**Background**

Makers of audio amplifiers and mixers need a VU meter for the front panel: a needle over a lit scale that shows programme level. Their driver board rectifies the signal. The meter will be made by a firm that builds small panel instruments and assembles them by hand.

**Goals**

- Scale graduated from -20 to +3 VU, at least 40 mm long, with a second scale from 0 to 100 %.
- On a step from rest to 0 VU at 25 °C, the needle reaches 99 % in 0.3 s within 10 %, and overshoots by 1 to 1.5 %.
- Same reading in an upright, sloping or flat panel, in steel or aluminium, and beside a second meter.
- Overload or reversed signal leaves the needle just outside the graduations.
- Readable in the dark, from a separate 12 V supply, at 1 W or less.
- Fitted by hand, without tools or visible screws. The case comes out from behind while the panel's front stays as it is.
- Zero, balance and sensitivity are set at the works; the user sets nothing.

**Constraints**

- Panel opening 85.5 x 46.5 mm, panel 1.5 to 3 mm thick.
- Visible front at most 100 x 55 mm, standing at most 4 mm proud.
- Room behind: 45 mm from the panel's front face, 20 mm below the opening, 10 mm round its other sides.
- The driver is fixed: 510 µA at full scale into 650 ohms, each within 10 %, from a 3.6 kilohm source.
- 50 N push on the front window; 20 N pull on any connection.
- At most 70 g.
- Indoors, 5 to 40 °C, with dust but no water.
- 50,000 a year. A middle-priced component: buyers pay for correct movement of the needle, not for laboratory accuracy.
- Moulds may have two side slides at most. The firm cannot make hardened or watch-sized precision parts, and buys them.

## Design

**What the signal can do**

At full scale the driver gives 510 µA into 650 ohms, which is 0.33 V and 0.17 mW. That must turn a needle through a wide angle, so friction and unbalance count from the start. I choose a moving coil on pivots, returned by hairsprings.

The coil has 442 turns of 0.025 mm copper wire. A mean turn is 41.9 mm, so the wire is 18.5 m long and, at 35 ohms a metre, has 649 ohms. With 0.18 T in the gap, a magnet 8 mm long and a coil radius of 5.85 mm, the torque is 2 x 0.18 x 8 x 5.85 x 442 x 510 µA = 3.8 µNm. Two hairsprings of 1.35 µNm a radian balance that at 80 degrees, which becomes the sweep.

**A magnet inside the coil**

The magnet could stand outside the coil, with an iron core within. Its stray field would then meet a steel panel or the next meter. I put an AlNiCo magnet, 10 x 8 mm, inside the coil and a steel ring round both. The ring is 15 mm across with a 1 mm wall. Half the flux goes each way round it: 0.18 T x 11.5 mm x 8 mm / 2 over a 1 x 10 mm section gives 0.83 T, about half of what mild steel carries. The ring therefore returns the flux and screens the movement.

The poles lean 33 degrees toward full scale, so the field rises that way and the ticks can spread to suit. Two keys in the frame hold that angle.

**A case taller than its opening**

The movement's well is 18.5 mm across, so the pivot sits 11 mm above the case's lower edge. A case that passes through the opening could be 46 mm tall. Less 11 mm below the pivot and a 2.2 mm wall, 32.8 mm is left. With 4 mm of dial above the ticks for their numerals, the scale shrinks to about 38 mm and misses its target.

So the case is 59 mm tall and comes from behind, while a separate bezel enters from the front. The needle is 36 mm long and the scale about 50 mm. The case hangs 15.9 mm below the opening, out of sight, and the bezel hides hub and lamp.

**Holding any panel from 1.5 to 3 mm**

Screws or studs would need tools. A clip with a square catch set for 3 mm would leave a 1.5 mm panel 1.5 mm loose. The bezel therefore has four spring clips with treads sloped 22 degrees. They press on the panel's rear edge wherever it lies and draw the flange back. A 0.3 mm square catch ends each tread. Six small ribs on the collar are crushed by the opening and take up the 0.25 mm of play on each side.

Two longer latches reach back over teeth on the case. Each rests on a heel sloped 25 degrees, bent out by 0.5 mm, so it draws the case forward. A hard push moves the case back 0.2 mm onto square lands. Spreading the latches frees the case, and the bezel stays.

**Getting 0.3 seconds**

The coil is wound on a closed copper loop, 2.7 x 0.25 mm in section. It is a shorted turn, so its eddy currents brake the needle, and its mass slows it. I estimate the moving parts at 12.3 g mm². With 2.7 µNm a radian the natural rate is 14.8 rad/s, and critical damping is 0.364 µNm s. The loop links 16.85 µWb a radian and has 1.04 milliohms: 16.85² / 1040 = 0.27 µNm s. Winding and driver add 0.013, and silicone fluid in the jewels about 0.02. The total is 0.83 of critical.

Pure aluminium of the same section has 1.6 times the resistance and a third of the mass. The ratio would fall to about 0.65, and the overshoot, in an even field, rise to about 7 %.

**Bearings, zero and balance**

Hardened pivots run in sapphire V jewels, set in M2 x 0.25 brass screws. The end play is 0.06 mm, about a quarter turn. The outer end of the front hairspring is held by a lever that turns on the front nut's shoulder, which sets the zero. The rear spring is live, so a nylon bush and washer keep its anchor off the frame. The current enters and leaves through the two springs, with no sliding contact.

Unbalanced by 0.17 g mm, the needle would pull in an upright panel with up to 0.17 x 9.81 x sin 40° = 1.1 µNm, over a quarter of full-scale torque. A small brass coil slides on its tail to cancel that.

**Light**

A 12 V, 0.5 W amber tubular lamp lies across the case above the hub, on two terminals of its own. An LED would need a resistor, and would light the dial from one point.

**Materials and processes at 50,000 a year**

- Bezel, base and dial are moulded in ABS, and the cover in clear polycarbonate. All side catches are on the left and right, so bezel and cover need two slides each.
- The dial's scale and numerals are sunk by the mould and wiped with black.
- The frame is die-cast zinc, which does not divert the flux. It is open toward the front with draft on its columns, and the bearing thread is tapped afterwards.
- Bridge, levers, rear lock nut and terminals are stamped from brass, so bends need a radius and holes must be no narrower than the strip is thick.
- Bearing screws, front nut and pivot bases are cold headed in brass, without undercuts.
- The steel ring is cut from tube and reamed. The copper loop is folded from strip and laser welded. The needle is stamped from aluminium, its weight coiled from brass wire, and the bush moulded in nylon. The spring washer is stamped from phosphor bronze, and the coil's pads are cut from pressboard.
- Magnet, pivots, jewels, hairsprings, fluid, lamp and small screws are bought.

**Order of assembly**

1. Stake the four terminals in the base and glue on the dial, located by its pegs.
2. Build the coil with pivots, needle, weight and hairsprings, and slip the magnet into it.
3. Lower both into the frame, glue the magnet on its keys, and screw on the bridge.
4. Put a drop of fluid in each jewel, run in the bearing screws, fit anchors, washers, bush and nuts, and set the end play.
5. Solder the hairsprings to their anchors, slide on the steel ring and magnetise. Solder the rear lead, which the base will cover, then screw the movement into the base.
6. Solder the other lead ends and the lamp. Set zero and balance, and weaken the magnet from 0.20 to 0.18 T to calibrate.
7. Snap on the cover, and latch on the bezel for packing.

**Check against the brief**

- Scale: met, 50 mm against at least 40, with both graduations. Neither VU nor per cent can be read off bare ticks, so each long tick has its VU numeral above it, and 0, 40, 60, 80 and 100 % are marked below, in digits 2 mm high. The two ticks between 0 and 40 are 20 and 30 %; 10 % has none, as the needle hardly moves there. From -10 VU up the scale may stray up to 0.7 dB from the movement's own law. The needle rests on the -20 VU tick, and a signal of that level moves it nearly 2 degrees past.
- Needle movement: to be tested; I estimate 0.32 s and 1.4 %. Smaller steps will overshoot much more, because the field is weak at the left. At 5 °C the needle will take about 0.4 s.
- Panel position, steel panels and neighbours: to be tested.
- Overload and reversal: met, with stops 3 degrees beyond the first and last ticks.
- Lamp: met, 0.5 W of the 1 W allowed. Darkness reading is to be tested. The lamp is soldered and hangs on its leads.
- Fitting and removal by hand: met in layout, effort to be tested. In a 3 mm panel the clips stay bent 1.1 mm and will relax somewhat; the force left after long use at 40 °C must be tested too.
- Works settings: met. There is no outside zero adjuster; the cover must be pried off.
- Panel opening and thickness: met. The collar, 85 x 46 mm, leaves 0.25 mm a side, and the treads lie 1.3 to 3.7 mm behind the flange.
- Front: met, 90 x 50 mm and 2.5 mm proud, within 100 x 55 and 4 mm.
- Room behind: met, 39.9 mm deep of 45, 15.9 mm below of 20, under 2 mm elsewhere of 10.
- Driver: met by calculation at 20 °C, 649 ohms and 510 µA. At 40 °C the copper rises to 700 ohms, of 715 allowed. That leaves 2 % for the wire's scatter, so coils must be sorted by resistance or the wire bought to a closer tolerance.
- 50 N push: to be tested. The two lands, 5 x 0.4 mm each, bear 12.5 MPa.
- 20 N pull: not shown yet. My figures are estimates, and the loosest mouldings must be pulled at 40 °C. With the backs of the barbs 35 degrees off square, a lamp terminal would free the base at about 19 N in the loosest pair of mouldings. They are therefore 30 degrees off square, which even without friction gives 19 x tan 35° / tan 30° = 23 N. Steeper barbs would hold more, but strain the base when the cover is pried off. Whether the base stands the prying at 30 degrees must be tested.
- Mass: met, 62 g of 70.
- Temperature and dust: to be tested; a ledge all round the base keeps dust out.
- Two-slide limit: met, with two each in bezel and cover. Volume: the processes suit it, but the hours of hand assembly have still to be worked out. Price: not costed; it needs those hours and the prices of the bought parts.

design.py (build123d, millimetres) builds the pieces and their assembly, and ends with product, the parts list, where each made piece names the folder of its shop programs. Its other words: bodies: what moves as one, the first standing still; joins: how the copies of a body hold; joints: a tree, each at 0 in the pose drawn; holds_by: the pair that keeps a setting, or hand, or load; flexible: thin and springy; stops: copies that meet at the end of a range; springs: their two ends; cables: drawn only; order: each copy with the way it comes from, and how far; show: about six seconds of the product at work; set: formed after fitting; along: threaded on before the wire is fixed; in_place: wound, tied or threaded where it sits; yearly: how many are made in a year; spec: the ratings, loads, sizes and flows of such a product. Part 1 of 2:

FILE: design.py
"""Panel VU meter: core-magnet moving-coil movement, 510 uA, 650 ohm, with a 12 V lamp and a black bezel."""
from math import asin, cos, degrees, radians, sin, tan

from build123d import *

# Pieces are drawn with x to the right, y up and z toward the reader; z = 0 is the face of the base.

DRAFT, SEAT_DRAFT = 1, 0.5
HANGING, STANDING = (Align.CENTER, Align.CENTER, Align.MAX), (Align.CENTER, Align.MIN)

# Cover
CASE_W, CASE_H, CASE_R, WALL, FRONT_WALL = 79, 59, 0.8, 2.2, 2
CASE_FRONT, CASE_BACK, SKIRT, FIT, LEAD_IN = 11, -3.5, 1.2, 0.15, 0.5
WINDOW_W, WINDOW_H, WINDOW_STEP, WINDOW_LAND = 73.6, 34.5, 2, 2  # the face that meets the bezel, or a bare panel
PIVOT_UP = 11
WINDOW_UP, CASE_Y = CASE_H - WINDOW_LAND - WINDOW_H / 2, CASE_H / 2 - PIVOT_UP

# Bezel
BEZEL_W, BEZEL_H, BEZEL_UP, BEZEL_FRONT, FLANGE_T = 90, 50, 39, 10.5, 2.5
MOUTH_W, MOUTH_H, OPENING_W, OPENING_H, LIP = 80, 41.5, 71, 32, 0.5
COLLAR_W, COLLAR_H, COLLAR_BACK, PANEL_PLAY = 85, 46, -13, 0.25  # for a panel opening of 85.5 x 46.5
COLLAR_WALL, CORE_Z, SLOPE_WALL, RIM_WALL, LIP_Z = 1.2, 7, 1.4, 1.2, WINDOW_STEP + 0.1
FLANGE_Z = BEZEL_FRONT - FLANGE_T
# Four spring clips in the collar's sides press sloped treads on the rear edge of any panel from 1.5 to 3 mm, and draw the flange to it
CLIP_W, CLIP_PITCH, CLIP_ROOT, CLIP_RAMP, CLIP_GAP, CLIP_BITE, SLIT = 6, 26, -9, -2, 1.3, 0.4, 1.2
TREAD_L, TREAD_ANGLE, CLIP_CATCH = 2.4, 22, 0.3  # a square catch ends the tread, so that the bezel cannot be pulled out
SIDE_WALL = 1.1  # the side slopes are thinner, to let the clips bend in
# Crush ribs take up the play of the collar in the panel, and of the window in the rim
RIB_X, RIB_R, RIB_CRUSH, COLLAR_RIB_L, COLLAR_RIB_TAPER, RIM_RIB_TAPER = 35, 0.8, 0.2, 7, 1.5, 7
# Two latches between the clips draw over teeth on the cover, and are spread by the thumbs to let the case out
LATCH_W, LATCH_END, LATCH_EYE, TOOTH_W, TOOTH_L = 10, -17.5, 5, 5, 9
# The latches are drawn free. Fitted, each is bent out by its preload on a tooth's sloped heel, and draws the case to the rim
LATCH_PRELOAD, HEEL_W, HEEL_ANGLE, TOOTH_LAND = 0.5, 0.9, 25, 0.4  # the square land beyond bears a push on the window

# Base
BASE_W, BASE_H, BASE_T = CASE_W - 2 * (SKIRT + FIT), CASE_H - 2 * (SKIRT + FIT), 1.8
BARB_W, BARB_OUT, BARB_LAND, BARBS_UP = 6, 0.6, 0.15, (16, 47)
BARB_ANGLE = 30  # the barbs' backs, from square: they hold a pull on the terminals, and let go when pried
PRY_W, PRY_UP, PRY_GAP = 6, 26, 1  # lugs that key the cover, and against which a screwdriver lifts it
WELL_D, WELL_DEPTH, WELL_WALL = 15.7, 19.5, 1.4
DUCT_W, DUCT_R, DUCT_ANGLE = 2.4, 8.6, 63  # way for the rear lead
BOSS_D, PILOT_D, PILOT_DEPTH = 4.8, 1.7, 6
STOP_D, STOP_R, STOP_H, OVERTRAVEL = 1.4, 10.5, 2.6, 3

# Dial: the ticks point at the pivot, and stand on arcs of a larger radius
DIAL_W, DIAL_H, DIAL_T, DIAL_LOW = 73.8, 37.2, 1, 8
PEG_D, PEG_HOLE, PEGS = 1.5, 1.6, [(-32, 43), (32, 43)]  # they set the scale true to the pivot
PEG_SLOT = 2.4  # the left peg stands in a hole, the right in a slot that takes up the scatter of their distance
SWEEP, ARC_Y, ARC_END, ZERO_DB, ARC_BREAK = 80, -27.5, 45, 11, 2.5
DB_R, PERCENT_R, PEAK_R = 61.2, 59.7, 62.3
LONG_TICKS, LONG_L = [-40, -33.5, -26.5, -20, -10, -5, 2, 11, 19, 28.5, 40], 3.5  # angles from -20 to +3 dB
SHORT_TICKS, SHORT_L = [-23.5, -15, 14], 2.7
PERCENT_TICKS, PERCENT_L = [-40, -36, -33.5, -29, -23.5, -17, -10, -3, 4, 11], 2  # 0 %, then 20 to 100 % by tens
TICK_W, LINE_W, BAND_W = 0.4, 0.6, 0.8
VU_NUMERALS = "-20 -10 -7 -5 -3 -2 -1 0 +1 +2 +3".split()  # one for each long tick
PERCENT_NUMERALS = {-40: "0", -29: "40", -17: "60", -3: "80", 11: "100", 20: "%"}  # by their angles
NUMERAL_SIZE, NUMERAL_GAP, UNIT_UP = 2.8, 1.9, 20  # the gap runs from a tick's end to the middle of its numeral

# Magnet, yoke and frame. The magnet is magnetised inside its yoke to 0.20 T in the gap, then weakened to 0.18 T to calibrate.
MAGNET_D, MAGNET_L, MAGNET_Z, GLUE = 10, 8, -5, 0.03
POLE_ANGLE = 33  # clockwise from upright: the field rises toward full scale, as the spacing of the ticks asks
KEY_W, KEY_H, KEYWAY_W, KEYWAY_DEPTH = 1.6, 0.8, 1.7, 1  # the frame's keys hold that angle
YOKE_D, YOKE_WALL, YOKE_L = 15, 1, 10
COLUMN_ARC, SHOULDER, BAR_Z, BAR_W, BAR_T, HUB_D = 56, 0.5, -13.5, 4, 2, 4.6
EAR_X, EAR_W, EAR_T, EAR_HOLE = 12, 4.8, 1.2, 2.4
POST_X, POST_D, POST_THREAD = 7.5, 3.8, 1.6

# Bridge and bearings
BRIDGE_L, BRIDGE_W, BRIDGE_T, BRIDGE_Z, BRIDGE_HOLE, BRIDGE_COLLAR = 19.2, 5.2, 1.2, 4.6, 1.7, 0.4
SCREW_D, SCREW_PITCH, SCREW_L, SCREW_CHAMFER, SLOT_W, SLOT_DEPTH = 2, 0.25, 5, 0.2, 0.4, 0.6  # M2 x 0.25
JEWEL_D, JEWEL_L, VEE, JEWEL_Z, END_PLAY = 1, 0.8, 0.4, 3.5, 0.06
JEWEL_SEAT, SEAT_MOUTH, SEAT_POINT = 1.05, 1.25, 0.3
NUT_AF, NUT_H, SPIGOT_D, SPIGOT_L, LOCK_AF, LOCK_H = 7, 1.2, 3.1, 0.85, 4, 1.2
BOW_D, BOW_T, BOW_R, BOW_FREE = 6.8, 0.1, 16, 12  # spring washer, curved 12 degrees further than it sits to press with 1 N
LEVER_T, LEVER_HOLE, LEVER_W, LEVER_EYE, EYE_D = 0.4, 3.2, 2, 5.2, 0.8
TAB_W, TAB_R, TAB_L, ZERO_RANGE = 1, 3.3, 3.4, 25
BUSH_D, BUSH_T, BUSH_HOLE, BUSH_SPIGOT, WASHER_D, WASHER_T = 7.8, 0.8, 2.2, 0.25, 5, 0.3
PRONG_BORE, PRONG_L, PRONG_PLAY = 5.8, 1.7, 0.1
LEVER_Z = BRIDGE_Z + BRIDGE_T
REAR_Z = 2 * MAGNET_Z - LEVER_Z - LEVER_T

# Coil: 442 turns of 0.025 wire give 650 ohm, and 3.8 uNm at full scale with 510 uA.
# The section of its copper former sets the VU ballistics; the fluid in the jewels steadies the needle near rest, where the field is weak.
FORMER_H, FORMER_L, FORMER_W, FORMER_T, FORMER_R = 11.4, 9.6, 2.7, 0.25, 0.6
WINDING_W, WINDING_T = 2, 0.3
PAD_W, PAD_H, PAD_T = 3, 4, 0.2
FOOT_D, FOOT_T, NECK_D, NECK_L, STEM_D, STEM_L = 2.8, 0.5, 2, 1, 1.4, 1.3
PIVOT_D, PIVOT_L, PIVOT_ANGLE, SOCKET_D = 0.6, 2, 55, 0.62
PAD_Z = MAGNET_Z + FORMER_L / 2 + WINDING_T
FOOT_Z = PAD_Z + PAD_T
POINTER_Z = FOOT_Z + FOOT_T + NECK_L
PIVOT_Z = JEWEL_Z + VEE - END_PLAY / 2 - PIVOT_L
PIVOT_GRIP = POINTER_Z + STEM_L - PIVOT_Z
PIVOT_CONE = PIVOT_D / 2 / tan(radians(PIVOT_ANGLE / 2))

# Hairsprings, sold by their torque: the pair gives 2.7 uNm a radian, so that 510 uA turn the coil 80 degrees
SPRING_T, SPRING_W, HALF_TURNS, SPRING_Z = 0.03, 0.3, 9, 2.65
SPRING_IN, SPRING_OUT = (STEM_D + SPRING_T) / 2, TAB_R - SPRING_T / 2

# Pointer, and the weight whose 31 mg balance it with its paint
POINTER_L, POINTER_T, BLADE_ROOT, BLADE_TIP = 36, 0.2, 0.7, 0.4
EYELET_D, EYELET_HOLE, TAIL_W, TAIL_L = 2.8, 1.5, 1.1, 7.5
WEIGHT_WIRE, WEIGHT_BORE, WEIGHT_PITCH, WEIGHT_TURNS, WEIGHT_AT = 0.4, 1.15, 0.42, 6, 5.6
WEIGHT_R = (WEIGHT_BORE + WEIGHT_WIRE) / 2

# Terminals and lamp
TERMINAL_T, TAG_W, TAG_L, TAG_EYE = 0.8, 2.8, 7, 1.3  # 2.8 x 0.8 solder tag
STEP_W, STEP_L, SHANK_W, GRIP_W, STAKE_H, SLOT_PLAY = 6.4, 1.2, 2.2, 4.2, 0.6, 0.1
SIGNAL_X, LAMP_X, LAMP_LOW = 20, 14, -4.5
BLOCK_W, BLOCK_H, BLOCK_T = 50, 9, 2.8  # the base is thicker round the terminals
TERMINALS = [(SIGNAL_X, 0), (-SIGNAL_X, 0), (LAMP_X, LAMP_LOW), (-LAMP_X, LAMP_LOW)]  # signal plus and minus, lamp
LAMP_D, LAMP_L, LAMP_Y, LAMP_Z, LEAD_D, LEAD_BEND, SLEEVE_D = 4, 17, 6.8, 5.5, 0.5, 4, 1.5


def polar(radius, angle):
    """A point at an angle clockwise from twelve o'clock."""
    return radius * sin(radians(angle)), radius * cos(radians(angle))


def lean(depth, draft=DRAFT):
    return depth * tan(radians(draft))


def backward(plan, start, end, draft=DRAFT):
    """A plan extruded from the height start down to end, narrowing by the draft."""
    return Pos(0, 0, start) * Solid.extrude_taper(plan.face(), (0, 0, start - end), draft).mirror(Plane.XY)


def edges_at(builder, z):
    return builder.edges().filter_by(Plane.XY).filter_by_position(Axis.Z, z - 0.01, z + 0.01)


def on_arc(radius, angle, beyond=0):
    """Where the pointer at that angle crosses a scale arc, or a point beyond it."""
    x, y = polar(ARC_Y, angle)
    return polar(y + (radius**2 - x**2) ** 0.5 + beyond, angle)


# Radius, first and last angle, width
SCALE_ARCS = [(DB_R, -ARC_END, ZERO_DB - ARC_BREAK, BAND_W), (DB_R, ZERO_DB, ARC_END, BAND_W),
              (PEAK_R, ZERO_DB, SWEEP / 2, LINE_W), (PERCENT_R, -ARC_END, ARC_END, LINE_W)]
SCALE_TICKS = [(on_arc(PEAK_R if angle > ZERO_DB else radius, angle), on_arc(radius, angle, length))
               for radius, angles, length in ((DB_R, LONG_TICKS, LONG_L), (DB_R, SHORT_TICKS, SHORT_L), (PERCENT_R, PERCENT_TICKS, -PERCENT_L))
               for angle in angles]
NUMERALS = [("VU", (0, UNIT_UP)),
            *[(numeral, on_arc(DB_R, angle, LONG_L + NUMERAL_GAP)) for angle, numeral in zip(LONG_TICKS, VU_NUMERALS)],
            *[(numeral, on_arc(PERCENT_R, angle, -PERCENT_L - NUMERAL_GAP)) for angle, numeral in PERCENT_NUMERALS.items()]]
COLLAR_INSET = lean(FLANGE_Z - COLLAR_BACK, SEAT_DRAFT) + COLLAR_WALL
SLIT_FLOOR = COLLAR_W / 2 - COLLAR_INSET - lean(CORE_Z - COLLAR_BACK, SEAT_DRAFT)
CASE_RIM_Z, LATCH_X = CASE_BACK - CASE_FRONT, COLLAR_W / 2 - COLLAR_INSET
BARB_CREST = lean(BARB_OUT, BARB_ANGLE) - BASE_T


def collar_room():
    """The inside of the collar, from the end of the latches to the back of the slopes."""
    flare = lean(COLLAR_BACK - LATCH_END, SEAT_DRAFT)
    with BuildPart() as room:
        with BuildSketch(Plane.XY.offset(LATCH_END)):
            RectangleRounded(COLLAR_W - 2 * (COLLAR_INSET - flare), COLLAR_H - 2 * (COLLAR_INSET - flare), 0.8)
        extrude(amount=CORE_Z - LATCH_END, taper=SEAT_DRAFT)
    return room.part


def crush_ribs(width, height, length, taper, turn=0):
    """Six V ribs that reach RIB_CRUSH past a rectangle, outward or, turned, inward. They taper off toward the rear."""
    with BuildPart() as ribs:
        with BuildSketch() as plan:
            with Locations(Location((width / 2, 0), turn), Location((RIB_X, height / 2), turn + 90)):
                with Locations((RIB_CRUSH - RIB_R, 0)):
                    RegularPolygon(RIB_R, 3)
            mirror(plan.sketch, about=Plane.YZ)
            mirror(plan.sketch, about=Plane.XZ)
        extrude(amount=-length, taper=taper)
    return ribs.part


def make_bezel():
    """Origin on the cover's front face. It clips into the panel from the front, and the case latches into it from behind."""
    tip, wall = FLANGE_Z - CLIP_GAP, (COLLAR_W - COLLAR_INSET) / 2
    with BuildPart() as bezel:
        with BuildSketch(Plane.XY.offset(FLANGE_Z)):
            RectangleRounded(BEZEL_W, BEZEL_H, 0.6)
        extrude(amount=FLANGE_T, taper=DRAFT)
        fillet(faces().sort_by(Axis.Z)[-1].edges(), 0.4)
        # Collar round the case, open below where the case passes; only the latches run on behind it
        with BuildSketch(mode=Mode.PRIVATE) as collar:
            RectangleRounded(COLLAR_W, COLLAR_H, 1.5)
        add(backward(collar.sketch, FLANGE_Z, LATCH_END, SEAT_DRAFT))
        fillet(faces().filter_by(Plane.XY).sort_by_distance((0, COLLAR_H / 2 + 1, FLANGE_Z))[0].inner_wires()[0].edges(), PANEL_PLAY)
        add(collar_room(), mode=Mode.SUBTRACT)
        with BuildSketch(Plane.XY.offset(LATCH_END)):
            Rectangle(BEZEL_W, BEZEL_H)
            Rectangle(BEZEL_W, LATCH_W, mode=Mode.SUBTRACT)
        extrude(amount=COLLAR_BACK - LATCH_END, mode=Mode.SUBTRACT)
        with BuildSketch(Plane.XY.offset(COLLAR_BACK)):
            with Locations((0, -COLLAR_H / 2)):
                Rectangle(BEZEL_W, 4 * COLLAR_INSET)
        extrude(amount=-COLLAR_BACK, taper=DRAFT, mode=Mode.SUBTRACT)
        # Slits that free the clips and latches, and the latches' eyes
        with BuildSketch(Plane.YZ.offset(SLIT_FLOOR)):
            with Locations((-CLIP_PITCH / 2, CLIP_ROOT), (CLIP_PITCH / 2, CLIP_ROOT)):
                Rectangle(CLIP_W + 2 * SLIT, FLANGE_Z - CLIP_ROOT, align=STANDING)
                Rectangle(CLIP_W, tip - CLIP_ROOT, align=STANDING, mode=Mode.SUBTRACT)
            fillet(vertices().group_by(Axis.Y)[0], 0.5)
            with Locations((0, COLLAR_BACK)):
                Rectangle(LATCH_W + 2 * SLIT, -COLLAR_BACK, align=STANDING)
                Rectangle(LATCH_W, -COLLAR_BACK, align=STANDING, mode=Mode.SUBTRACT)
            with Locations((0, CASE_RIM_Z - lean(HEEL_W - LATCH_PRELOAD, HEEL_ANGLE))):
                Rectangle(TOOTH_W + 4 * FIT, LATCH_EYE, align=STANDING)
        mirror(extrude(amount=2 * COLLAR_INSET, mode=Mode.SUBTRACT), about=Plane.YZ, mode=Mode.SUBTRACT)
        # Ramps, catches and treads of the clips, and the collar's ribs
        nose, catch = COLLAR_W / 2 + PANEL_PLAY + CLIP_BITE, tip - TREAD_L
        foot = nose + lean(TREAD_L, TREAD_ANGLE)
        with BuildSketch(*[Plane.XZ.offset(side * CLIP_PITCH / 2) for side in (1, -1)]):
            Polygon((wall, CLIP_RAMP), (foot + CLIP_CATCH, catch), (foot, catch), (nose, tip), (wall, tip), align=None)
            mirror(about=Plane.YZ)
        extrude(amount=CLIP_W / 2, both=True)
        add(Pos(0, 0, FLANGE_Z) * crush_ribs(COLLAR_W + 2 * PANEL_PLAY, COLLAR_H + 2 * PANEL_PLAY, COLLAR_RIB_L, COLLAR_RIB_TAPER))
        # Back of the slopes, and the rim that leads the window in and centres it
        share = (CORE_Z - LIP_Z - LIP) / (BEZEL_FRONT - LIP_Z - LIP)
        for z, part in ((CORE_Z, share), (LIP_Z + LIP, 0)):
            with BuildSketch(Plane.XY.offset(z)):
                Rectangle(OPENING_W + part * (MOUTH_W - OPENING_W) + 2 * SIDE_WALL,
                          OPENING_H + part * (MOUTH_H - OPENING_H) + 2 * SLOPE_WALL)
        loft()
        with BuildSketch(mode=Mode.PRIVATE) as rim:
            with Locations((0, WINDOW_UP - BEZEL_UP)):
                RectangleRounded(WINDOW_W + 2 * (FIT + RIM_WALL), WINDOW_H + 2 * (FIT + RIM_WALL), 1)
        add(backward(rim.sketch, CORE_Z, 0))
        with BuildSketch():
            with Locations((0, WINDOW_UP - BEZEL_UP)):
                RectangleRounded(WINDOW_W + 2 * FIT, WINDOW_H + 2 * FIT, 0.4)
        extrude(amount=LIP_Z, taper=DRAFT, mode=Mode.SUBTRACT)
        chamfer(faces().filter_by_position(Axis.Z, -0.01, 0.01).sort_by(SortBy.AREA)[-1].inner_wires()[0].edges(), LEAD_IN)
        add(Pos(0, WINDOW_UP - BEZEL_UP, LIP_Z) * crush_ribs(WINDOW_W, WINDOW_H, LIP_Z - LEAD_IN, RIM_RIB_TAPER, turn=180))
        # Four slopes down to the opening, blended into the front
        side, top = (MOUTH_W - OPENING_W) / 2, (MOUTH_H - OPENING_H) / 2
        with Locations((0, 0, (BEZEL_FRONT + LIP_Z + LIP) / 2)):
            Wedge(MOUTH_W, BEZEL_FRONT - LIP_Z - LIP, MOUTH_H, side, top, MOUTH_W - side, MOUTH_H - top, rotation=(-90, 0, 0), mode=Mode.SUBTRACT)
        Box(OPENING_W, OPENING_H, 2 * BEZEL_FRONT, mode=Mode.SUBTRACT)
        fillet(faces().sort_by(Axis.Z)[-1].inner_wires()[0].edges(), 0.4)
    return bezel.part


def make_cover():
    """Origin in the middle of the ledge, which keeps out dust but not water."""
    flare = 2 * lean(CASE_FRONT - CASE_BACK, SEAT_DRAFT)
    window = (0, WINDOW_UP - CASE_H / 2)
    with BuildPart() as cover:
        with BuildSketch(Plane.XY.offset(CASE_BACK)):
            RectangleRounded(CASE_W + flare, CASE_H + flare, CASE_R)
        extrude(amount=CASE_FRONT - CASE_BACK, taper=SEAT_DRAFT)
        fillet(edges().group_by(Axis.Z)[-1], 0.3)
        with BuildSketch(Plane.XY.offset(CASE_FRONT)):
            with Locations(window):
                RectangleRounded(WINDOW_W, WINDOW_H, 0.6)
        extrude(amount=WINDOW_STEP, taper=DRAFT)
        # Teeth for the bezel's latches
        for z, across, width in ((CASE_BACK, 2 * (LATCH_X + HEEL_W + TOOTH_LAND), TOOTH_W), (CASE_BACK + TOOTH_L, CASE_W, TOOTH_W - 2 * lean(TOOTH_L))):
            with BuildSketch(Plane.XY.offset(z)):
                with Locations((0, BEZEL_UP - CASE_H / 2)):
                    Rectangle(across, width)
        loft()
        with BuildSketch():
            RectangleRounded(CASE_W + flare - 2 * WALL, CASE_H + flare - 2 * WALL, CASE_R)
        extrude(amount=CASE_FRONT - FRONT_WALL, taper=DRAFT, mode=Mode.SUBTRACT)
        fillet(edges_at(cover, CASE_FRONT - FRONT_WALL), 0.4)
        with BuildSketch(Plane.XY.offset(CASE_FRONT - FRONT_WALL)):
            with Locations(window):
                RectangleRounded(WINDOW_W - 2 * FRONT_WALL, WINDOW_H - 2 * FRONT_WALL, 0.4)
        extrude(amount=WINDOW_STEP, taper=DRAFT, mode=Mode.SUBTRACT)
        # Rebate for the base, with a lead-in, four catches for its barbs and two notches for its lugs
        with BuildSketch(Plane.XY.offset(CASE_BACK)):
            RectangleRounded(BASE_W + 2 * FIT, BASE_H + 2 * FIT, 0.6)
        extrude(amount=-CASE_BACK, taper=SEAT_DRAFT, mode=Mode.SUBTRACT)
        chamfer(faces().sort_by(Axis.Z)[0].inner_wires()[0].edges(), LEAD_IN)
        add([catches(), pry_notches()], mode=Mode.SUBTRACT)
        # Sloped heels behind the teeth
        with BuildSketch(Plane.XZ.offset(CASE_H / 2 - BEZEL_UP)):
            Polygon((CASE_W / 2, CASE_BACK), (LATCH_X, CASE_BACK - lean(HEEL_W, HEEL_ANGLE)), (LATCH_X + HEEL_W, CASE_BACK), align=None)
            mirror(about=Plane.YZ)
        extrude(amount=TOOTH_W / 2, both=True)
    return cover.part


def catches(length=CASE_W + 2):
    """The room of the catches, right across the cover. Their rear edges bear on the barbs' backs, and draw the base to its ledge."""
    with BuildPart() as bars:
        with BuildSketch():
            with Locations(*[(0, up - CASE_H / 2) for up in BARBS_UP]):
                Rectangle(length, BARB_W + 4 * FIT)
        extrude(amount=lean(FIT, BARB_ANGLE) - BASE_T)
    return bars.part


def pry_notches():
    with BuildPart() as notches:
        with BuildSketch(Plane.XY.offset(CASE_BACK)):
            with Locations(*[(side * (BASE_W / 2 + FIT + SKIRT), PRY_UP - CASE_H / 2) for side in (1, -1)]):
                Rectangle(2 * (SKIRT + FIT), PRY_W + 2 * LEAD_IN)
        extrude(amount=PRY_GAP - CASE_BACK, taper=DRAFT)
    return notches.part

def make_base():
    """Origin on the pivot's axis."""
    blade = BLADE_ROOT + (BLADE_TIP - BLADE_ROOT) * STOP_R / POINTER_L
    stop_angle = SWEEP / 2 + OVERTRAVEL + degrees(asin((STOP_D / 2 - lean(POINTER_Z) + blade / 2) / STOP_R))
    with BuildPart() as base:
        with BuildSketch(Plane.XY.offset(-BASE_T)):
            with Locations((0, CASE_Y)):
                RectangleRounded(BASE_W, BASE_H, 0.8)
            with Locations((0, PRY_UP - PIVOT_UP)):
                Rectangle(CASE_W, PRY_W)
            with Locations(PEGS[0]):
                Circle(PEG_HOLE / 2, mode=Mode.SUBTRACT)
            with Locations(PEGS[1]):
                SlotOverall(PEG_SLOT, PEG_HOLE, mode=Mode.SUBTRACT)
        extrude(amount=BASE_T)
        # Barbs
        edge, crest = BASE_W / 2, BARB_CREST
        with BuildSketch(*[Plane.XZ.offset(PIVOT_UP - up) for up in BARBS_UP]):
            Polygon((edge, -BASE_T), (edge + BARB_OUT, crest), (edge + BARB_OUT, crest + BARB_LAND), (edge, 0), align=None)
            mirror(about=Plane.YZ)
        extrude(amount=BARB_W / 2, both=True)
        # Terminal block, well with its duct, and the screw bosses beside it
        with BuildSketch(mode=Mode.PRIVATE) as block:
            with Locations((0, LAMP_LOW / 2)):
                RectangleRounded(BLOCK_W, BLOCK_H, 2)
        add(backward(block.sketch, -BASE_T, -BLOCK_T))
        add(backward(well_plan(WELL_WALL), -BASE_T, -WELL_DEPTH - WELL_WALL, SEAT_DRAFT))
        with BuildSketch(mode=Mode.PRIVATE) as bosses:
            SlotCenterToCenter(2 * EAR_X, BOSS_D)
        add(backward(bosses.sketch, -BASE_T, -PILOT_DEPTH - WELL_WALL))
        add(backward(well_plan(), 0, -WELL_DEPTH, SEAT_DRAFT), mode=Mode.SUBTRACT)
        fillet(edges_at(base, -WELL_DEPTH), 0.5)
        fillet(edges_at(base, -WELL_DEPTH - WELL_WALL), 1.2)
        with GridLocations(2 * EAR_X, 0, 2, 1):
            Hole(PILOT_D / 2, PILOT_DEPTH)
        # Pointer stops
        with BuildSketch():
            with Locations(polar(STOP_R, stop_angle), polar(STOP_R, -stop_angle)):
                Circle(STOP_D / 2)
        extrude(amount=STOP_H, taper=DRAFT)
        # Terminal slots
        with BuildSketch():
            with Locations(*TERMINALS):
                Rectangle(GRIP_W + SLOT_PLAY, TERMINAL_T + SLOT_PLAY)
        extrude(amount=-BLOCK_T, mode=Mode.SUBTRACT)
    return base.part


def well_plan(wall=0):
    with BuildSketch() as plan:
        Circle(WELL_D / 2 + wall)
        SlotCenterPoint(polar(DUCT_R / 2, DUCT_ANGLE), polar(DUCT_R, DUCT_ANGLE), DUCT_W + 2 * wall)
    return plan.sketch


def make_dial():
    """Origin on the pivot's axis. The scale is engraved, and wiped in with black."""
    strokes = [(ThreePointArc(*[on_arc(radius, a) for a in (first, (first + last) / 2, last)]), width)
               for radius, first, last, width in SCALE_ARCS]
    strokes += [(Line(*ends), TICK_W) for ends in SCALE_TICKS]
    with BuildPart() as dial:
        with BuildSketch():
            with Locations((0, DIAL_LOW + DIAL_H / 2)):
                RectangleRounded(DIAL_W, DIAL_H, 1)
        extrude(amount=DIAL_T)
        with Locations(*PEGS):
            Cylinder(PEG_D / 2, BASE_T, align=HANGING)
        for path, width in strokes:
            path = Pos(0, 0, DIAL_T) * path
            with BuildSketch(Plane(path @ 0, x_dir=(0, 0, 1), z_dir=path % 0)):
                Rectangle(width / 2**0.5, width / 2**0.5, rotation=45)
            sweep(path=path, mode=Mode.SUBTRACT)
            for end, turn in ((0, -1), (1, 1)):  # round ends
                with BuildSketch(Plane(path @ end, x_dir=(0, 0, 1), z_dir=turn * (path % end))):
                    Polygon((0, 0), (0, width / 2), (-width / 2, 0), align=None)
                revolve(axis=Axis(path @ end, (0, 0, 1)), revolution_arc=180, mode=Mode.SUBTRACT)
        # Numerals, as deep as the ticks
        with BuildSketch(Plane.XY.offset(DIAL_T)):
            for numeral, place in NUMERALS:
                with Locations(place):
                    Text(numeral, NUMERAL_SIZE, font_style=FontStyle.BOLD, align=(Align.CENTER, Align.CENTER))
        extrude(amount=-TICK_W / 2, mode=Mode.SUBTRACT)
    return dial.part


def cradle():
    """The room between the frame's columns: the magnet's seat, its shoulder with two keys, and the rear spring's room."""
    seat, low = MAGNET_D / 2 + GLUE, MAGNET_Z - MAGNET_L / 2
    with BuildPart() as room:
        with BuildSketch(Plane.XZ):
            Polygon((0, BAR_Z), (seat - SHOULDER - lean(low - BAR_Z), BAR_Z), (seat - SHOULDER, low), (seat, low),
                    (seat + lean(EAR_T - low, SEAT_DRAFT), EAR_T), (0, EAR_T), align=None)
        revolve(axis=Axis.Z)
        with BuildSketch(Plane.XY.offset(low)):
            Rectangle(YOKE_D, KEY_W)
            Circle(seat - SHOULDER, mode=Mode.SUBTRACT)
        extrude(amount=KEY_H, mode=Mode.SUBTRACT)
    return room.part


def make_frame(tapped=True):
    with BuildPart() as frame:
        # Two columns, as wide as the coil's swing allows so that they centre yoke and magnet both ways, and the rear bar
        seat, depth = YOKE_D / 2 - YOKE_WALL - GLUE, BAR_T - BAR_Z
        Cone(seat - lean(depth, SEAT_DRAFT), seat, depth, align=HANGING)
        chamfer(edges().filter_by(GeomType.CIRCLE).sort_by(Axis.Z)[0], LEAD_IN)
        with BuildSketch(mode=Mode.PRIVATE) as columns:
            Polygon((0, 0), polar(YOKE_D, 90 + COLUMN_ARC / 2), polar(YOKE_D, 90 - COLUMN_ARC / 2), align=None)
            mirror(about=Plane.YZ)
            Rectangle(YOKE_D, BAR_W)
        add(backward(columns.sketch, 0, -depth), mode=Mode.INTERSECT)
        with Locations((0, 0, BAR_Z)):
            Cone(HUB_D / 2 - lean(BAR_T, 2 * DRAFT), HUB_D / 2, BAR_T, align=HANGING)
        # Ears, and posts for the bridge
        with BuildSketch():
            SlotCenterToCenter(2 * EAR_X, EAR_W)
        extrude(amount=EAR_T, taper=2 * DRAFT)
        with BuildSketch(Plane.XY.offset(EAR_T)):
            with GridLocations(2 * POST_X, 0, 2, 1):
                Circle(POST_D / 2)
        extrude(amount=BRIDGE_Z - EAR_T, taper=2 * DRAFT)
        add(cradle(), mode=Mode.SUBTRACT)
        with GridLocations(2 * EAR_X, 0, 2, 1):
            Hole(EAR_HOLE / 2)
        if tapped:
            Hole(SCREW_D / 2)
            with GridLocations(2 * POST_X, 0, 2, 1):
                Hole(POST_THREAD / 2)
    return frame.part


def make_yoke():
    with BuildPart() as yoke:
        with BuildSketch():
            Circle(YOKE_D / 2)
            Circle(YOKE_D / 2 - YOKE_WALL, mode=Mode.SUBTRACT)
        extrude(amount=YOKE_L)
    return yoke.part


def make_bridge():
    with BuildPart() as bridge:
        with BuildSketch():
            RectangleRounded(BRIDGE_L, BRIDGE_W, 1.5)
        extrude(amount=BRIDGE_T)
        Cylinder((SCREW_D + BRIDGE_T) / 2, BRIDGE_COLLAR, align=HANGING)
        Hole(SCREW_D / 2)
        with GridLocations(2 * POST_X, 0, 2, 1):
            Hole(BRIDGE_HOLE / 2)
    return bridge.part


def make_bearing_screw():
    with BuildPart() as screw:
        with BuildSketch():
            Circle(SCREW_D / 2)
        extrude(amount=SCREW_L)
        chamfer(edges().filter_by(GeomType.CIRCLE), SCREW_CHAMFER)
        with BuildSketch(Plane.XZ):
            Polygon((0, 0), (SEAT_MOUTH / 2, 0), (JEWEL_SEAT / 2, (SEAT_MOUTH - JEWEL_SEAT) / 2), (JEWEL_SEAT / 2, JEWEL_L),
                    (0, JEWEL_L + SEAT_POINT), align=None)
        revolve(axis=Axis.Z, mode=Mode.SUBTRACT)
        with Locations((0, 0, SCREW_L)):
            Box(SCREW_D, SLOT_W, 2 * SLOT_DEPTH, mode=Mode.SUBTRACT)
    return screw.part


def make_shoulder_nut():
    """The shoulder locks the bearing screw against the bridge, and is the zero lever's axle."""
    with BuildPart() as nut:
        with BuildSketch():
            Circle(SPIGOT_D / 2)
        extrude(amount=SPIGOT_L)
        with BuildSketch(Plane.XY.offset(SPIGOT_L)):
            RegularPolygon(NUT_AF / 2, 6, major_radius=False)
        extrude(amount=NUT_H)
        Hole(SCREW_D / 2)
    return nut.part


def make_lock_nut():
    with BuildPart() as nut:
        with BuildSketch():
            RegularPolygon(LOCK_AF / 2, 6, major_radius=False)
        extrude(amount=LOCK_H)
        Hole(SCREW_D / 2)
    return nut.part


def lever_blank(reach=TAB_R - LEVER_T):
    with BuildSketch() as blank:
        Circle(BRIDGE_W / 2)
        SlotCenterPoint((0, -LEVER_EYE / 2), (0, -LEVER_EYE), LEVER_W)
        Rectangle(TAB_W, reach, align=(Align.CENTER, Align.MIN))
        fillet(vertices().filter_by(lambda v: abs(abs(v.X) - LEVER_W / 2) < 0.01 and -LEVER_EYE / 1.5 < v.Y < 0), 0.5)
        Circle(LEVER_HOLE / 2, mode=Mode.SUBTRACT)
        with Locations((0, -LEVER_EYE)):
            Circle(EYE_D / 2, mode=Mode.SUBTRACT)
    return blank.sketch


def make_spring_anchor():
    """Zero lever in front, live anchor behind: the bent tab carries a hairspring's outer end."""
    with BuildPart() as anchor:
        extrude(lever_blank(), amount=LEVER_T)
        with BuildSketch(Plane.YZ):
            with BuildLine():
                FilletPolyline((BRIDGE_W / 2 - LEVER_T, LEVER_T / 2), (TAB_R + LEVER_T / 2, LEVER_T / 2),
                               (TAB_R + LEVER_T / 2, -TAB_L), radius=1.5 * LEVER_T)
            trace(line_width=LEVER_T)
        extrude(amount=TAB_W / 2, both=True)
    return anchor.part


def make_spring_washer():
    with BuildPart() as washer:
        with BuildSketch(Plane.XZ):
            with Locations((0, BOW_R + BOW_T)):
                Circle(BOW_R + BOW_T)
                Circle(BOW_R, mode=Mode.SUBTRACT)
        extrude(amount=BOW_D, both=True)
        Cylinder(BOW_D / 2, BOW_R, mode=Mode.INTERSECT)
        Hole(LEVER_HOLE / 2)
    return washer.part


def make_insulating_bush():
    """Four prongs straddle the frame's bar and the anchor's arm, so that the live anchor cannot turn."""
    with BuildPart() as bush:
        with BuildSketch():
            Circle(BUSH_D / 2)
        extrude(amount=BUSH_T + PRONG_L, taper=DRAFT)
        with BuildSketch(Plane.XY.offset(BUSH_T)):
            Circle(PRONG_BORE / 2)
            Rectangle(2 * BUSH_D, BAR_W - 2 * lean(-BAR_Z + BAR_T / 2) + PRONG_PLAY)
            Rectangle(LEVER_W + PRONG_PLAY, 2 * BUSH_D)
        extrude(amount=PRONG_L, mode=Mode.SUBTRACT)
        with BuildSketch(Plane.XY.offset(BUSH_T)):
            Circle(SPIGOT_D / 2)
        extrude(amount=BUSH_SPIGOT)
        Hole(BUSH_HOLE / 2)
    return bush.part


def make_former():
    """A closed copper loop: its mass slows the needle, and its eddy currents damp it."""
    with BuildPart() as former:
        with BuildSketch(Plane.YZ):
            RectangleRounded(FORMER_H, FORMER_L, FORMER_R)
            offset(amount=-FORMER_T, mode=Mode.SUBTRACT)
        extrude(amount=FORMER_W / 2, both=True)
    return former.part


def make_winding():
    # The turns are wound on the former in the works, and drawn as one band
    with BuildPart() as winding:
        with BuildSketch(Plane.YZ):
            RectangleRounded(FORMER_H + 2 * WINDING_T, FORMER_L + 2 * WINDING_T, FORMER_R + WINDING_T)
            RectangleRounded(FORMER_H, FORMER_L, FORMER_R, mode=Mode.SUBTRACT)
        extrude(amount=WINDING_W / 2, both=True)
    return winding.part


def make_pad():
    with BuildPart() as pad:
        with BuildSketch():
            RectangleRounded(PAD_W, PAD_H, 0.5)
        extrude(amount=PAD_T)
    return pad.part


def make_pivot_base():
    """The pivot slips into the socket, and is crimped there."""
    with BuildPart() as base:
        top = 0
        for d, length in ((FOOT_D, FOOT_T), (NECK_D, NECK_L), (STEM_D, STEM_L)):
            with BuildSketch(Plane.XY.offset(top)):
                Circle(d / 2)
            extrude(amount=length)
            top += length
        with Locations((0, 0, top)):
            Hole(SOCKET_D / 2, PIVOT_GRIP)
    return base.part


def make_pointer():
    with BuildPart() as pointer:
        with BuildSketch():
            Circle(EYELET_D / 2)
            Polygon((-BLADE_ROOT / 2, 0), (BLADE_ROOT / 2, 0), (BLADE_TIP / 2, POINTER_L), (-BLADE_TIP / 2, POINTER_L), align=None)
            Rectangle(TAIL_W, TAIL_L, align=(Align.CENTER, Align.MAX))
            fillet(vertices().filter_by(lambda v: abs(v.X) < TAIL_W), 0.15)
        extrude(amount=POINTER_T)
        Hole(EYELET_HOLE / 2)
    return pointer.part


def make_weight():
    length = WEIGHT_PITCH * WEIGHT_TURNS
    with BuildPart() as weight:
        with BuildLine():
            coil = Helix(WEIGHT_PITCH, length, WEIGHT_R, center=(0, 0, -length / 2))
        with BuildSketch(Plane(coil @ 0, z_dir=coil % 0)):
            Circle(WEIGHT_WIRE / 2)
        sweep(is_frenet=True)
    return weight.part


def make_terminal(staked=True):
    """Origin where the step bears on the back of the base; y runs into the case. Staking spreads the shoulders over the base."""
    eye = BLOCK_T + LAMP_Z
    shoulders = (2 * GRIP_W - SHANK_W, STAKE_H) if staked else (GRIP_W, 2 * STAKE_H)
    with BuildPart() as terminal:
        with BuildSketch():
            Rectangle(STEP_W, STEP_L, align=(Align.CENTER, Align.MAX))
            Rectangle(TAG_W, STEP_L + TAG_L, align=(Align.CENTER, Align.MAX))
            Rectangle(GRIP_W, BLOCK_T, align=(Align.CENTER, Align.MIN))
            Rectangle(SHANK_W, eye + SHANK_W / 2, align=(Align.CENTER, Align.MIN))
            with Locations((0, BLOCK_T)):
                Rectangle(*shoulders, align=(Align.CENTER, Align.MIN))
            fillet(vertices().group_by(Axis.Y)[0] + vertices().group_by(Axis.Y)[-1], 0.6)
            fillet(vertices().filter_by(lambda v: -STEP_L - 0.01 < v.Y < 0.01 and abs(abs(v.X) - GRIP_W / 2) > 0.01), 0.25)
            with Locations((0, eye)):
                Circle(EYE_D / 2, mode=Mode.SUBTRACT)
            with Locations((0, TAG_W / 2 + 0.4 - STEP_L - TAG_L)):
                Circle(TAG_EYE / 2, mode=Mode.SUBTRACT)
        extrude(amount=TERMINAL_T)
    return terminal.part


# Bought parts
def make_magnet():
    """The poles lie at POLE_ANGLE from y. The keyway is in the rear end only, so the magnet seats in no other way."""
    with BuildPart() as magnet:
        Cylinder(MAGNET_D / 2, MAGNET_L)
        chamfer(edges().filter_by(GeomType.CIRCLE), 0.15)
        with Locations((0, 0, -MAGNET_L / 2)):
            Box(2 * MAGNET_D, KEYWAY_W, 2 * KEYWAY_DEPTH, mode=Mode.SUBTRACT)
    return magnet.part


def make_jewel():
    with BuildPart() as jewel:
        with BuildSketch(Plane.XZ):
            Polygon((VEE, 0), (JEWEL_D / 2, 0), (JEWEL_D / 2, JEWEL_L), (0, JEWEL_L), (0, VEE), align=None)
        revolve(axis=Axis.Z)
    return jewel.part


def make_pivot():
    # The point's R0.03 is drawn sharp
    with BuildPart() as pivot:
        with BuildSketch(Plane.XZ):
            Polygon((0, 0), (PIVOT_D / 2, 0), (PIVOT_D / 2, PIVOT_L - PIVOT_CONE), (0, PIVOT_L), align=None)
        revolve(axis=Axis.Z)
    return pivot.part


def make_damping_fluid():
    """A drop that fills the jewel's V round the pivot's point."""
    point = VEE - END_PLAY / 2
    with BuildPart() as drop:
        with BuildSketch(Plane.XZ):
            Polygon((point * tan(radians(PIVOT_ANGLE / 2)), 0), (VEE, 0), (0, VEE), (0, point), align=None)
        revolve(axis=Axis.Z)
    return drop.part


def make_hairspring():
    """Half turns of growing radius, relaxed at zero. One end is soldered round the stem, the other along the anchor's tab."""
    step = (SPRING_OUT - SPRING_IN) / HALF_TURNS
    with BuildPart() as spring:
        with BuildSketch():
            with BuildLine():
                CenterArc((0, 0), SPRING_IN, 180, 90)
                Line((0, SPRING_OUT), (-TAB_W / 2, SPRING_OUT))
                for k in range(HALF_TURNS):
                    side = (-1) ** k
                    CenterArc((0, side * step / 2), SPRING_IN + (k + 0.5) * step, -90 * side, 180)
            trace(line_width=SPRING_T)
        extrude(amount=SPRING_W / 2, both=True)
    return spring.part


def lamp_lead(start, end):
    with BuildLine() as lead:
        FilletPolyline((start, LAMP_Y), (LAMP_X, LAMP_Y), (LAMP_X, end), radius=LEAD_BEND)
    return lead.wire()


def make_lamp():
    path = lamp_lead(LAMP_L / 2, LAMP_LOW - 1)
    with BuildPart() as lamp:
        with Locations((0, LAMP_Y)):
            Cylinder(LAMP_D / 2, LAMP_L, rotation=(0, 90, 0))
        fillet(edges().filter_by(GeomType.CIRCLE), 1.2)
        with BuildSketch(Plane(path @ 0, z_dir=path % 0)):
            Circle(LEAD_D / 2)
        mirror(sweep(path=path), about=Plane.YZ)
    return lamp.part


def make_sleeve():
    path = lamp_lead(LAMP_L / 2 + 0.2, LAMP_LOW + 1)
    with BuildPart() as sleeve:
        with BuildSketch(Plane(path @ 0, z_dir=path % 0)):
            Circle(SLEEVE_D / 2)
            Circle(LEAD_D / 2 + 0.03, mode=Mode.SUBTRACT)
        sweep(path=path)
    return sleeve.part


def make_pan_screw(d, length, head_d, head_h, point=0):
    with BuildPart() as screw:
        with BuildSketch(Plane.XZ):
            Polygon((0, -length), (0.2 if point else 0.4 * d, -length), (d / 2, (point or 0.1 * d) - length), (d / 2, 0), (head_d / 2, 0),
                    (head_d / 2, head_h / 2), (head_d / 3, head_h), (0, head_h), align=None)
        revolve(axis=Axis.Z)
        with BuildSketch(Plane.XY.offset(head_h)):
            Rectangle(head_d / 2, d / 4)
            Rectangle(d / 4, head_d / 2)
        extrude(amount=-head_h / 2, mode=Mode.SUBTRACT)
    return screw.part


def make_insulating_washer():
    with BuildPart() as washer:
        with BuildSketch():
            Circle(WASHER_D / 2)
        extrude(amount=WASHER_T)
        Hole(SCREW_D / 2 + 0.1)
    return washer.part


METER = Pos(0, CASE_FRONT, PIVOT_UP + lean(CASE_FRONT - CASE_BACK, SEAT_DRAFT)) * Rot(90, 0, 0)
COIL = METER * Rot(0, 0, SWEEP / 2)
FLIP = Pos(0, 0, 2 * MAGNET_Z) * Rot(180, 0, 0)  # the rear end repeats the front, so its hairspring is of the other hand
ENDS = (Pos(), FLIP)


def at(x, y, z, place=METER):
    return list((place * Pos(x, y, z)).position)

if __name__ == "__main__":
    terminal, pad, pivot_base, pivot, hairspring = make_terminal(), make_pad(), make_pivot_base(), make_pivot(), make_hairspring()
    anchor, bearing_screw, jewel, fluid, sleeve = make_spring_anchor(), make_bearing_screw(), make_jewel(), make_damping_fluid(), make_sleeve()
    bridge_screw = make_pan_screw(POST_THREAD, length=5, head_d=3.2, head_h=1.3)
    frame_screw = make_pan_screw(2.2, length=6.5, head_d=4.2, head_h=1.8, point=1.8)
    assembly = Compound(children=[
        METER * make_base(),  # Base-1
        METER * Pos(0, CASE_Y, 0) * make_cover(),  # Cover-1
        METER * Pos(0, BEZEL_UP - PIVOT_UP, CASE_FRONT) * make_bezel(),  # Bezel-1
        METER * make_dial(),  # Dial-1
        *[METER * Pos(x, y + TERMINAL_T / 2, -BLOCK_T) * Rot(90, 0, 0) * terminal for x, y in TERMINALS],  # Terminal
        METER * make_frame(),  # Frame-1
        METER * Pos(0, 0, MAGNET_Z) * make_magnet(),  # Core magnet-1
        METER * Pos(0, 0, -YOKE_L) * make_yoke(),  # Yoke-1
        METER * Pos(0, 0, BRIDGE_Z) * make_bridge(),  # Bridge-1
        *[METER * Pos(x, 0, LEVER_Z) * bridge_screw for x in (POST_X, -POST_X)],  # Bridge screw
        *[METER * Pos(x, 0, EAR_T) * frame_screw for x in (EAR_X, -EAR_X)],  # Frame screw
        *[METER * end * Pos(0, 0, JEWEL_Z) * bearing_screw for end in ENDS],  # Bearing screw
        *[METER * end * Pos(0, 0, JEWEL_Z) * jewel for end in ENDS],  # Jewel
        *[METER * end * Pos(0, 0, JEWEL_Z) * fluid for end in ENDS],  # Damping fluid
        *[METER * end * Pos(0, 0, LEVER_Z) * anchor for end in ENDS],  # Spring anchor
        METER * Pos(0, 0, LEVER_Z + LEVER_T) * make_spring_washer(),  # Spring washer-1
        METER * Pos(0, 0, LEVER_Z) * make_shoulder_nut(),  # Shoulder nut-1
        METER * Pos(0, 0, REAR_Z + LEVER_T) * make_insulating_washer(),  # Insulating washer-1
        METER * Pos(0, 0, REAR_Z - BUSH_T) * make_insulating_bush(),  # Insulating bush-1
        METER * Pos(0, 0, REAR_Z - BUSH_T) * Rot(180, 0, 0) * make_lock_nut(),  # Lock nut-1
        COIL * Pos(0, 0, MAGNET_Z) * make_former(),  # Former-1
        COIL * Pos(0, 0, MAGNET_Z) * make_winding(),  # Winding-1
        *[COIL * end * Pos(0, 0, PAD_Z) * pad for end in ENDS],  # Pad
        *[COIL * end * Pos(0, 0, FOOT_Z) * pivot_base for end in ENDS],  # Pivot base
        *[COIL * end * Pos(0, 0, PIVOT_Z) * pivot for end in ENDS],  # Pivot
        *[METER * end * Pos(0, 0, SPRING_Z) * hairspring for end in ENDS],  # Hairspring
        COIL * Pos(0, 0, POINTER_Z) * make_pointer(),  # Pointer-1
        COIL * Pos(0, -WEIGHT_AT, POINTER_Z + POINTER_T / 2) * Rot(90, 0, 0) * make_weight(),  # Balance weight-1
        METER * Pos(0, 0, LAMP_Z) * make_lamp(),  # Lamp-1
        *[METER * Pos(0, 0, LAMP_Z) * Rot(0, turn, 0) * sleeve for turn in (0, 180)],  # Sleeve
    ])

FRONT, BACK = [0, -1, 0], [0, 1, 0]
LEAN_X, LEAN_Z = polar(1, SWEEP / 2)
DUCT = polar(DUCT_R, DUCT_ANGLE)
FINE_THREAD = {"d": SCREW_D, "pitch": SCREW_PITCH}

product = {
    "name": "Panel VU meter",
    "yearly": 50000,
    "pieces": {
        "Base": {"folder": "base", "material": "ABS", "finish": "#e6e0da plastic"},
        "Cover": {"folder": "cover", "material": "PC", "finish": "clear"},  # the band under the window is frosted by the mould
        "Bezel": {"folder": "bezel", "material": "ABS", "finish": "black plastic"},
        "Dial": {"folder": "dial", "material": "ABS", "finish": "#d8d2b4 plastic", "inside": "black paint"},
        "Terminal": {"folder": "terminal", "material": "brass C260", "finish": "tin", "set": True},
        "Frame": {"folder": "frame", "material": "zinc", "finish": "zinc",
                  "threads": [{"male": False, **FINE_THREAD, "from": [0, 0, BAR_Z], "to": [0, 0, BAR_Z - BAR_T]}]},
        "Yoke": {"folder": "yoke", "material": "mild steel S235", "finish": "zinc steel"},
        "Bridge": {"folder": "bridge", "material": "brass C260", "finish": "brass",
                   "threads": [{"male": False, **FINE_THREAD, "from": [0, 0, -BRIDGE_COLLAR], "to": [0, 0, BRIDGE_T]}]},
        "Bearing screw": {"folder": "bearing_screw", "material": "brass C260", "finish": "brass",
                          "threads": [{"male": True, **FINE_THREAD, "from": [0, 0, 0], "to": [0, 0, SCREW_L]}]},
        "Shoulder nut": {"folder": "shoulder_nut", "material": "brass C260", "finish": "brass",
                         "threads": [{"male": False, **FINE_THREAD, "from": [0, 0, 0], "to": [0, 0, SPIGOT_L + NUT_H]}]},
        "Lock nut": {"folder": "lock_nut", "material": "brass C260", "finish": "brass",
                     "threads": [{"male": False, **FINE_THREAD, "from": [0, 0, 0], "to": [0, 0, LOCK_H]}]},
        "Spring anchor": {"folder": "spring_anchor", "material": "brass C260", "finish": "tin"},
        "Spring washer": {"folder": "spring_washer", "material": "phosphor bronze", "finish": "bronze", "flexible": True},
        "Insulating bush": {"folder": "insulating_bush", "material": "PA6", "finish": "white plastic"},
        "Former": {"folder": "former", "material": "copper", "finish": "copper"},
        "Pad": {"folder": "pad", "material": "card", "finish": "card"},  # insulating pressboard
        "Pivot base": {"folder": "pivot_base", "material": "brass C260", "finish": "brass"},
        "Pointer": {"folder": "pointer", "material": "aluminium 5052-H32", "finish": "#e0281e paint"},
        "Balance weight": {"folder": "balance_weight", "material": "brass C260", "finish": "brass"},
        "Winding": {"bought": "enamelled copper wire 0.025 mm, coil of 442 turns, 650 ohm", "material": "copper", "finish": "copper", "grams": 0.09},
        "Hairspring": {"bought": "instrument hairspring 6.5 mm, 1.35 uNm a radian", "material": "phosphor bronze", "finish": "bronze",
                       "grams": 0.005, "flexible": True},
        "Core magnet": {"bought": f"AlNiCo 5 meter core magnet 10 x 8 with keyway, oriented across its diameter at {90 - POLE_ANGLE} degrees to it",
                        "material": "AlNiCo", "finish": "steel", "grams": 4.5},
        "Jewel": {"bought": "sapphire V jewel 1 x 0.8", "material": "sapphire", "finish": "clear", "grams": 0.002},
        "Pivot": {"bought": "instrument pivot 0.6 x 2 for V jewels, 55 degrees, R0.03, hardened and polished", "material": "stainless steel 420",
                  "finish": "stainless steel", "grams": 0.004},
        "Damping fluid": {"bought": "silicone damping fluid, 100,000 cSt", "material": "silicone", "finish": "clear", "grams": 0.0001},
        "Lamp": {"bought": "wire-ended tubular lamp 4 x 17, amber, 12 V 0.5 W", "material": "glass", "finish": "#ffb040 paint", "grams": 0.4},
        # The sleeve's fabric is a braid of glass
        "Sleeve": {"bought": "glass-fibre sleeving 0.5 x 1.5", "material": "fabric", "finish": "white plastic", "grams": 0.03, "flexible": True},
        "Bridge screw": {"bought": "ISO7045 M1.6x5"},
        "Frame screw": {"bought": "TAPPING 2.2x6.5"},
        "Insulating washer": {"bought": "NYLON M2"},
    },
    "bodies": {
        "case": ["Base-1"],
        "coil": ["Former-1", "Winding-1", "Pad-1", "Pad-2", "Pivot base-1", "Pivot base-2", "Pivot-1", "Pivot-2", "Pointer-1", "Balance weight-1"],
        "zero lever": ["Spring anchor-1", "Hairspring-1"],  # only the spring's outer end moves with the lever
    },
    "joins": [
        ["Cover-1", "Base-1", "snap"], ["Bezel-1", "Cover-1", "snap"], ["Dial-1", "Base-1", "glue"],
        *[[f"Terminal-{n}", "Base-1", "stake"] for n in (1, 2, 3, 4)],
        ["Lamp-1", "Terminal-3", "solder"], ["Lamp-1", "Terminal-4", "solder"],
        # The inner ends are soldered to the pivot bases too; they stand under springs
        ["Hairspring-1", "Spring anchor-1", "solder"], ["Hairspring-2", "Spring anchor-2", "solder"],
        ["Bearing screw-1", "Bridge-1", "glue"], ["Bearing screw-2", "Frame-1", "glue"],  # sealing lacquer over the locked nuts
        ["Core magnet-1", "Frame-1", "glue"], ["Yoke-1", "Frame-1", "glue"],
        ["Winding-1", "Former-1", "glue"], ["Pointer-1", "Pivot base-1", "glue"], ["Balance weight-1", "Pointer-1", "glue"],
        *[join for n in (1, 2) for join in (
            [f"Jewel-{n}", f"Bearing screw-{n}", "glue"], [f"Pad-{n}", "Winding-1", "glue"],
            [f"Pivot base-{n}", f"Pad-{n}", "glue"], [f"Pivot-{n}", f"Pivot base-{n}", "crimp"])],
    ],
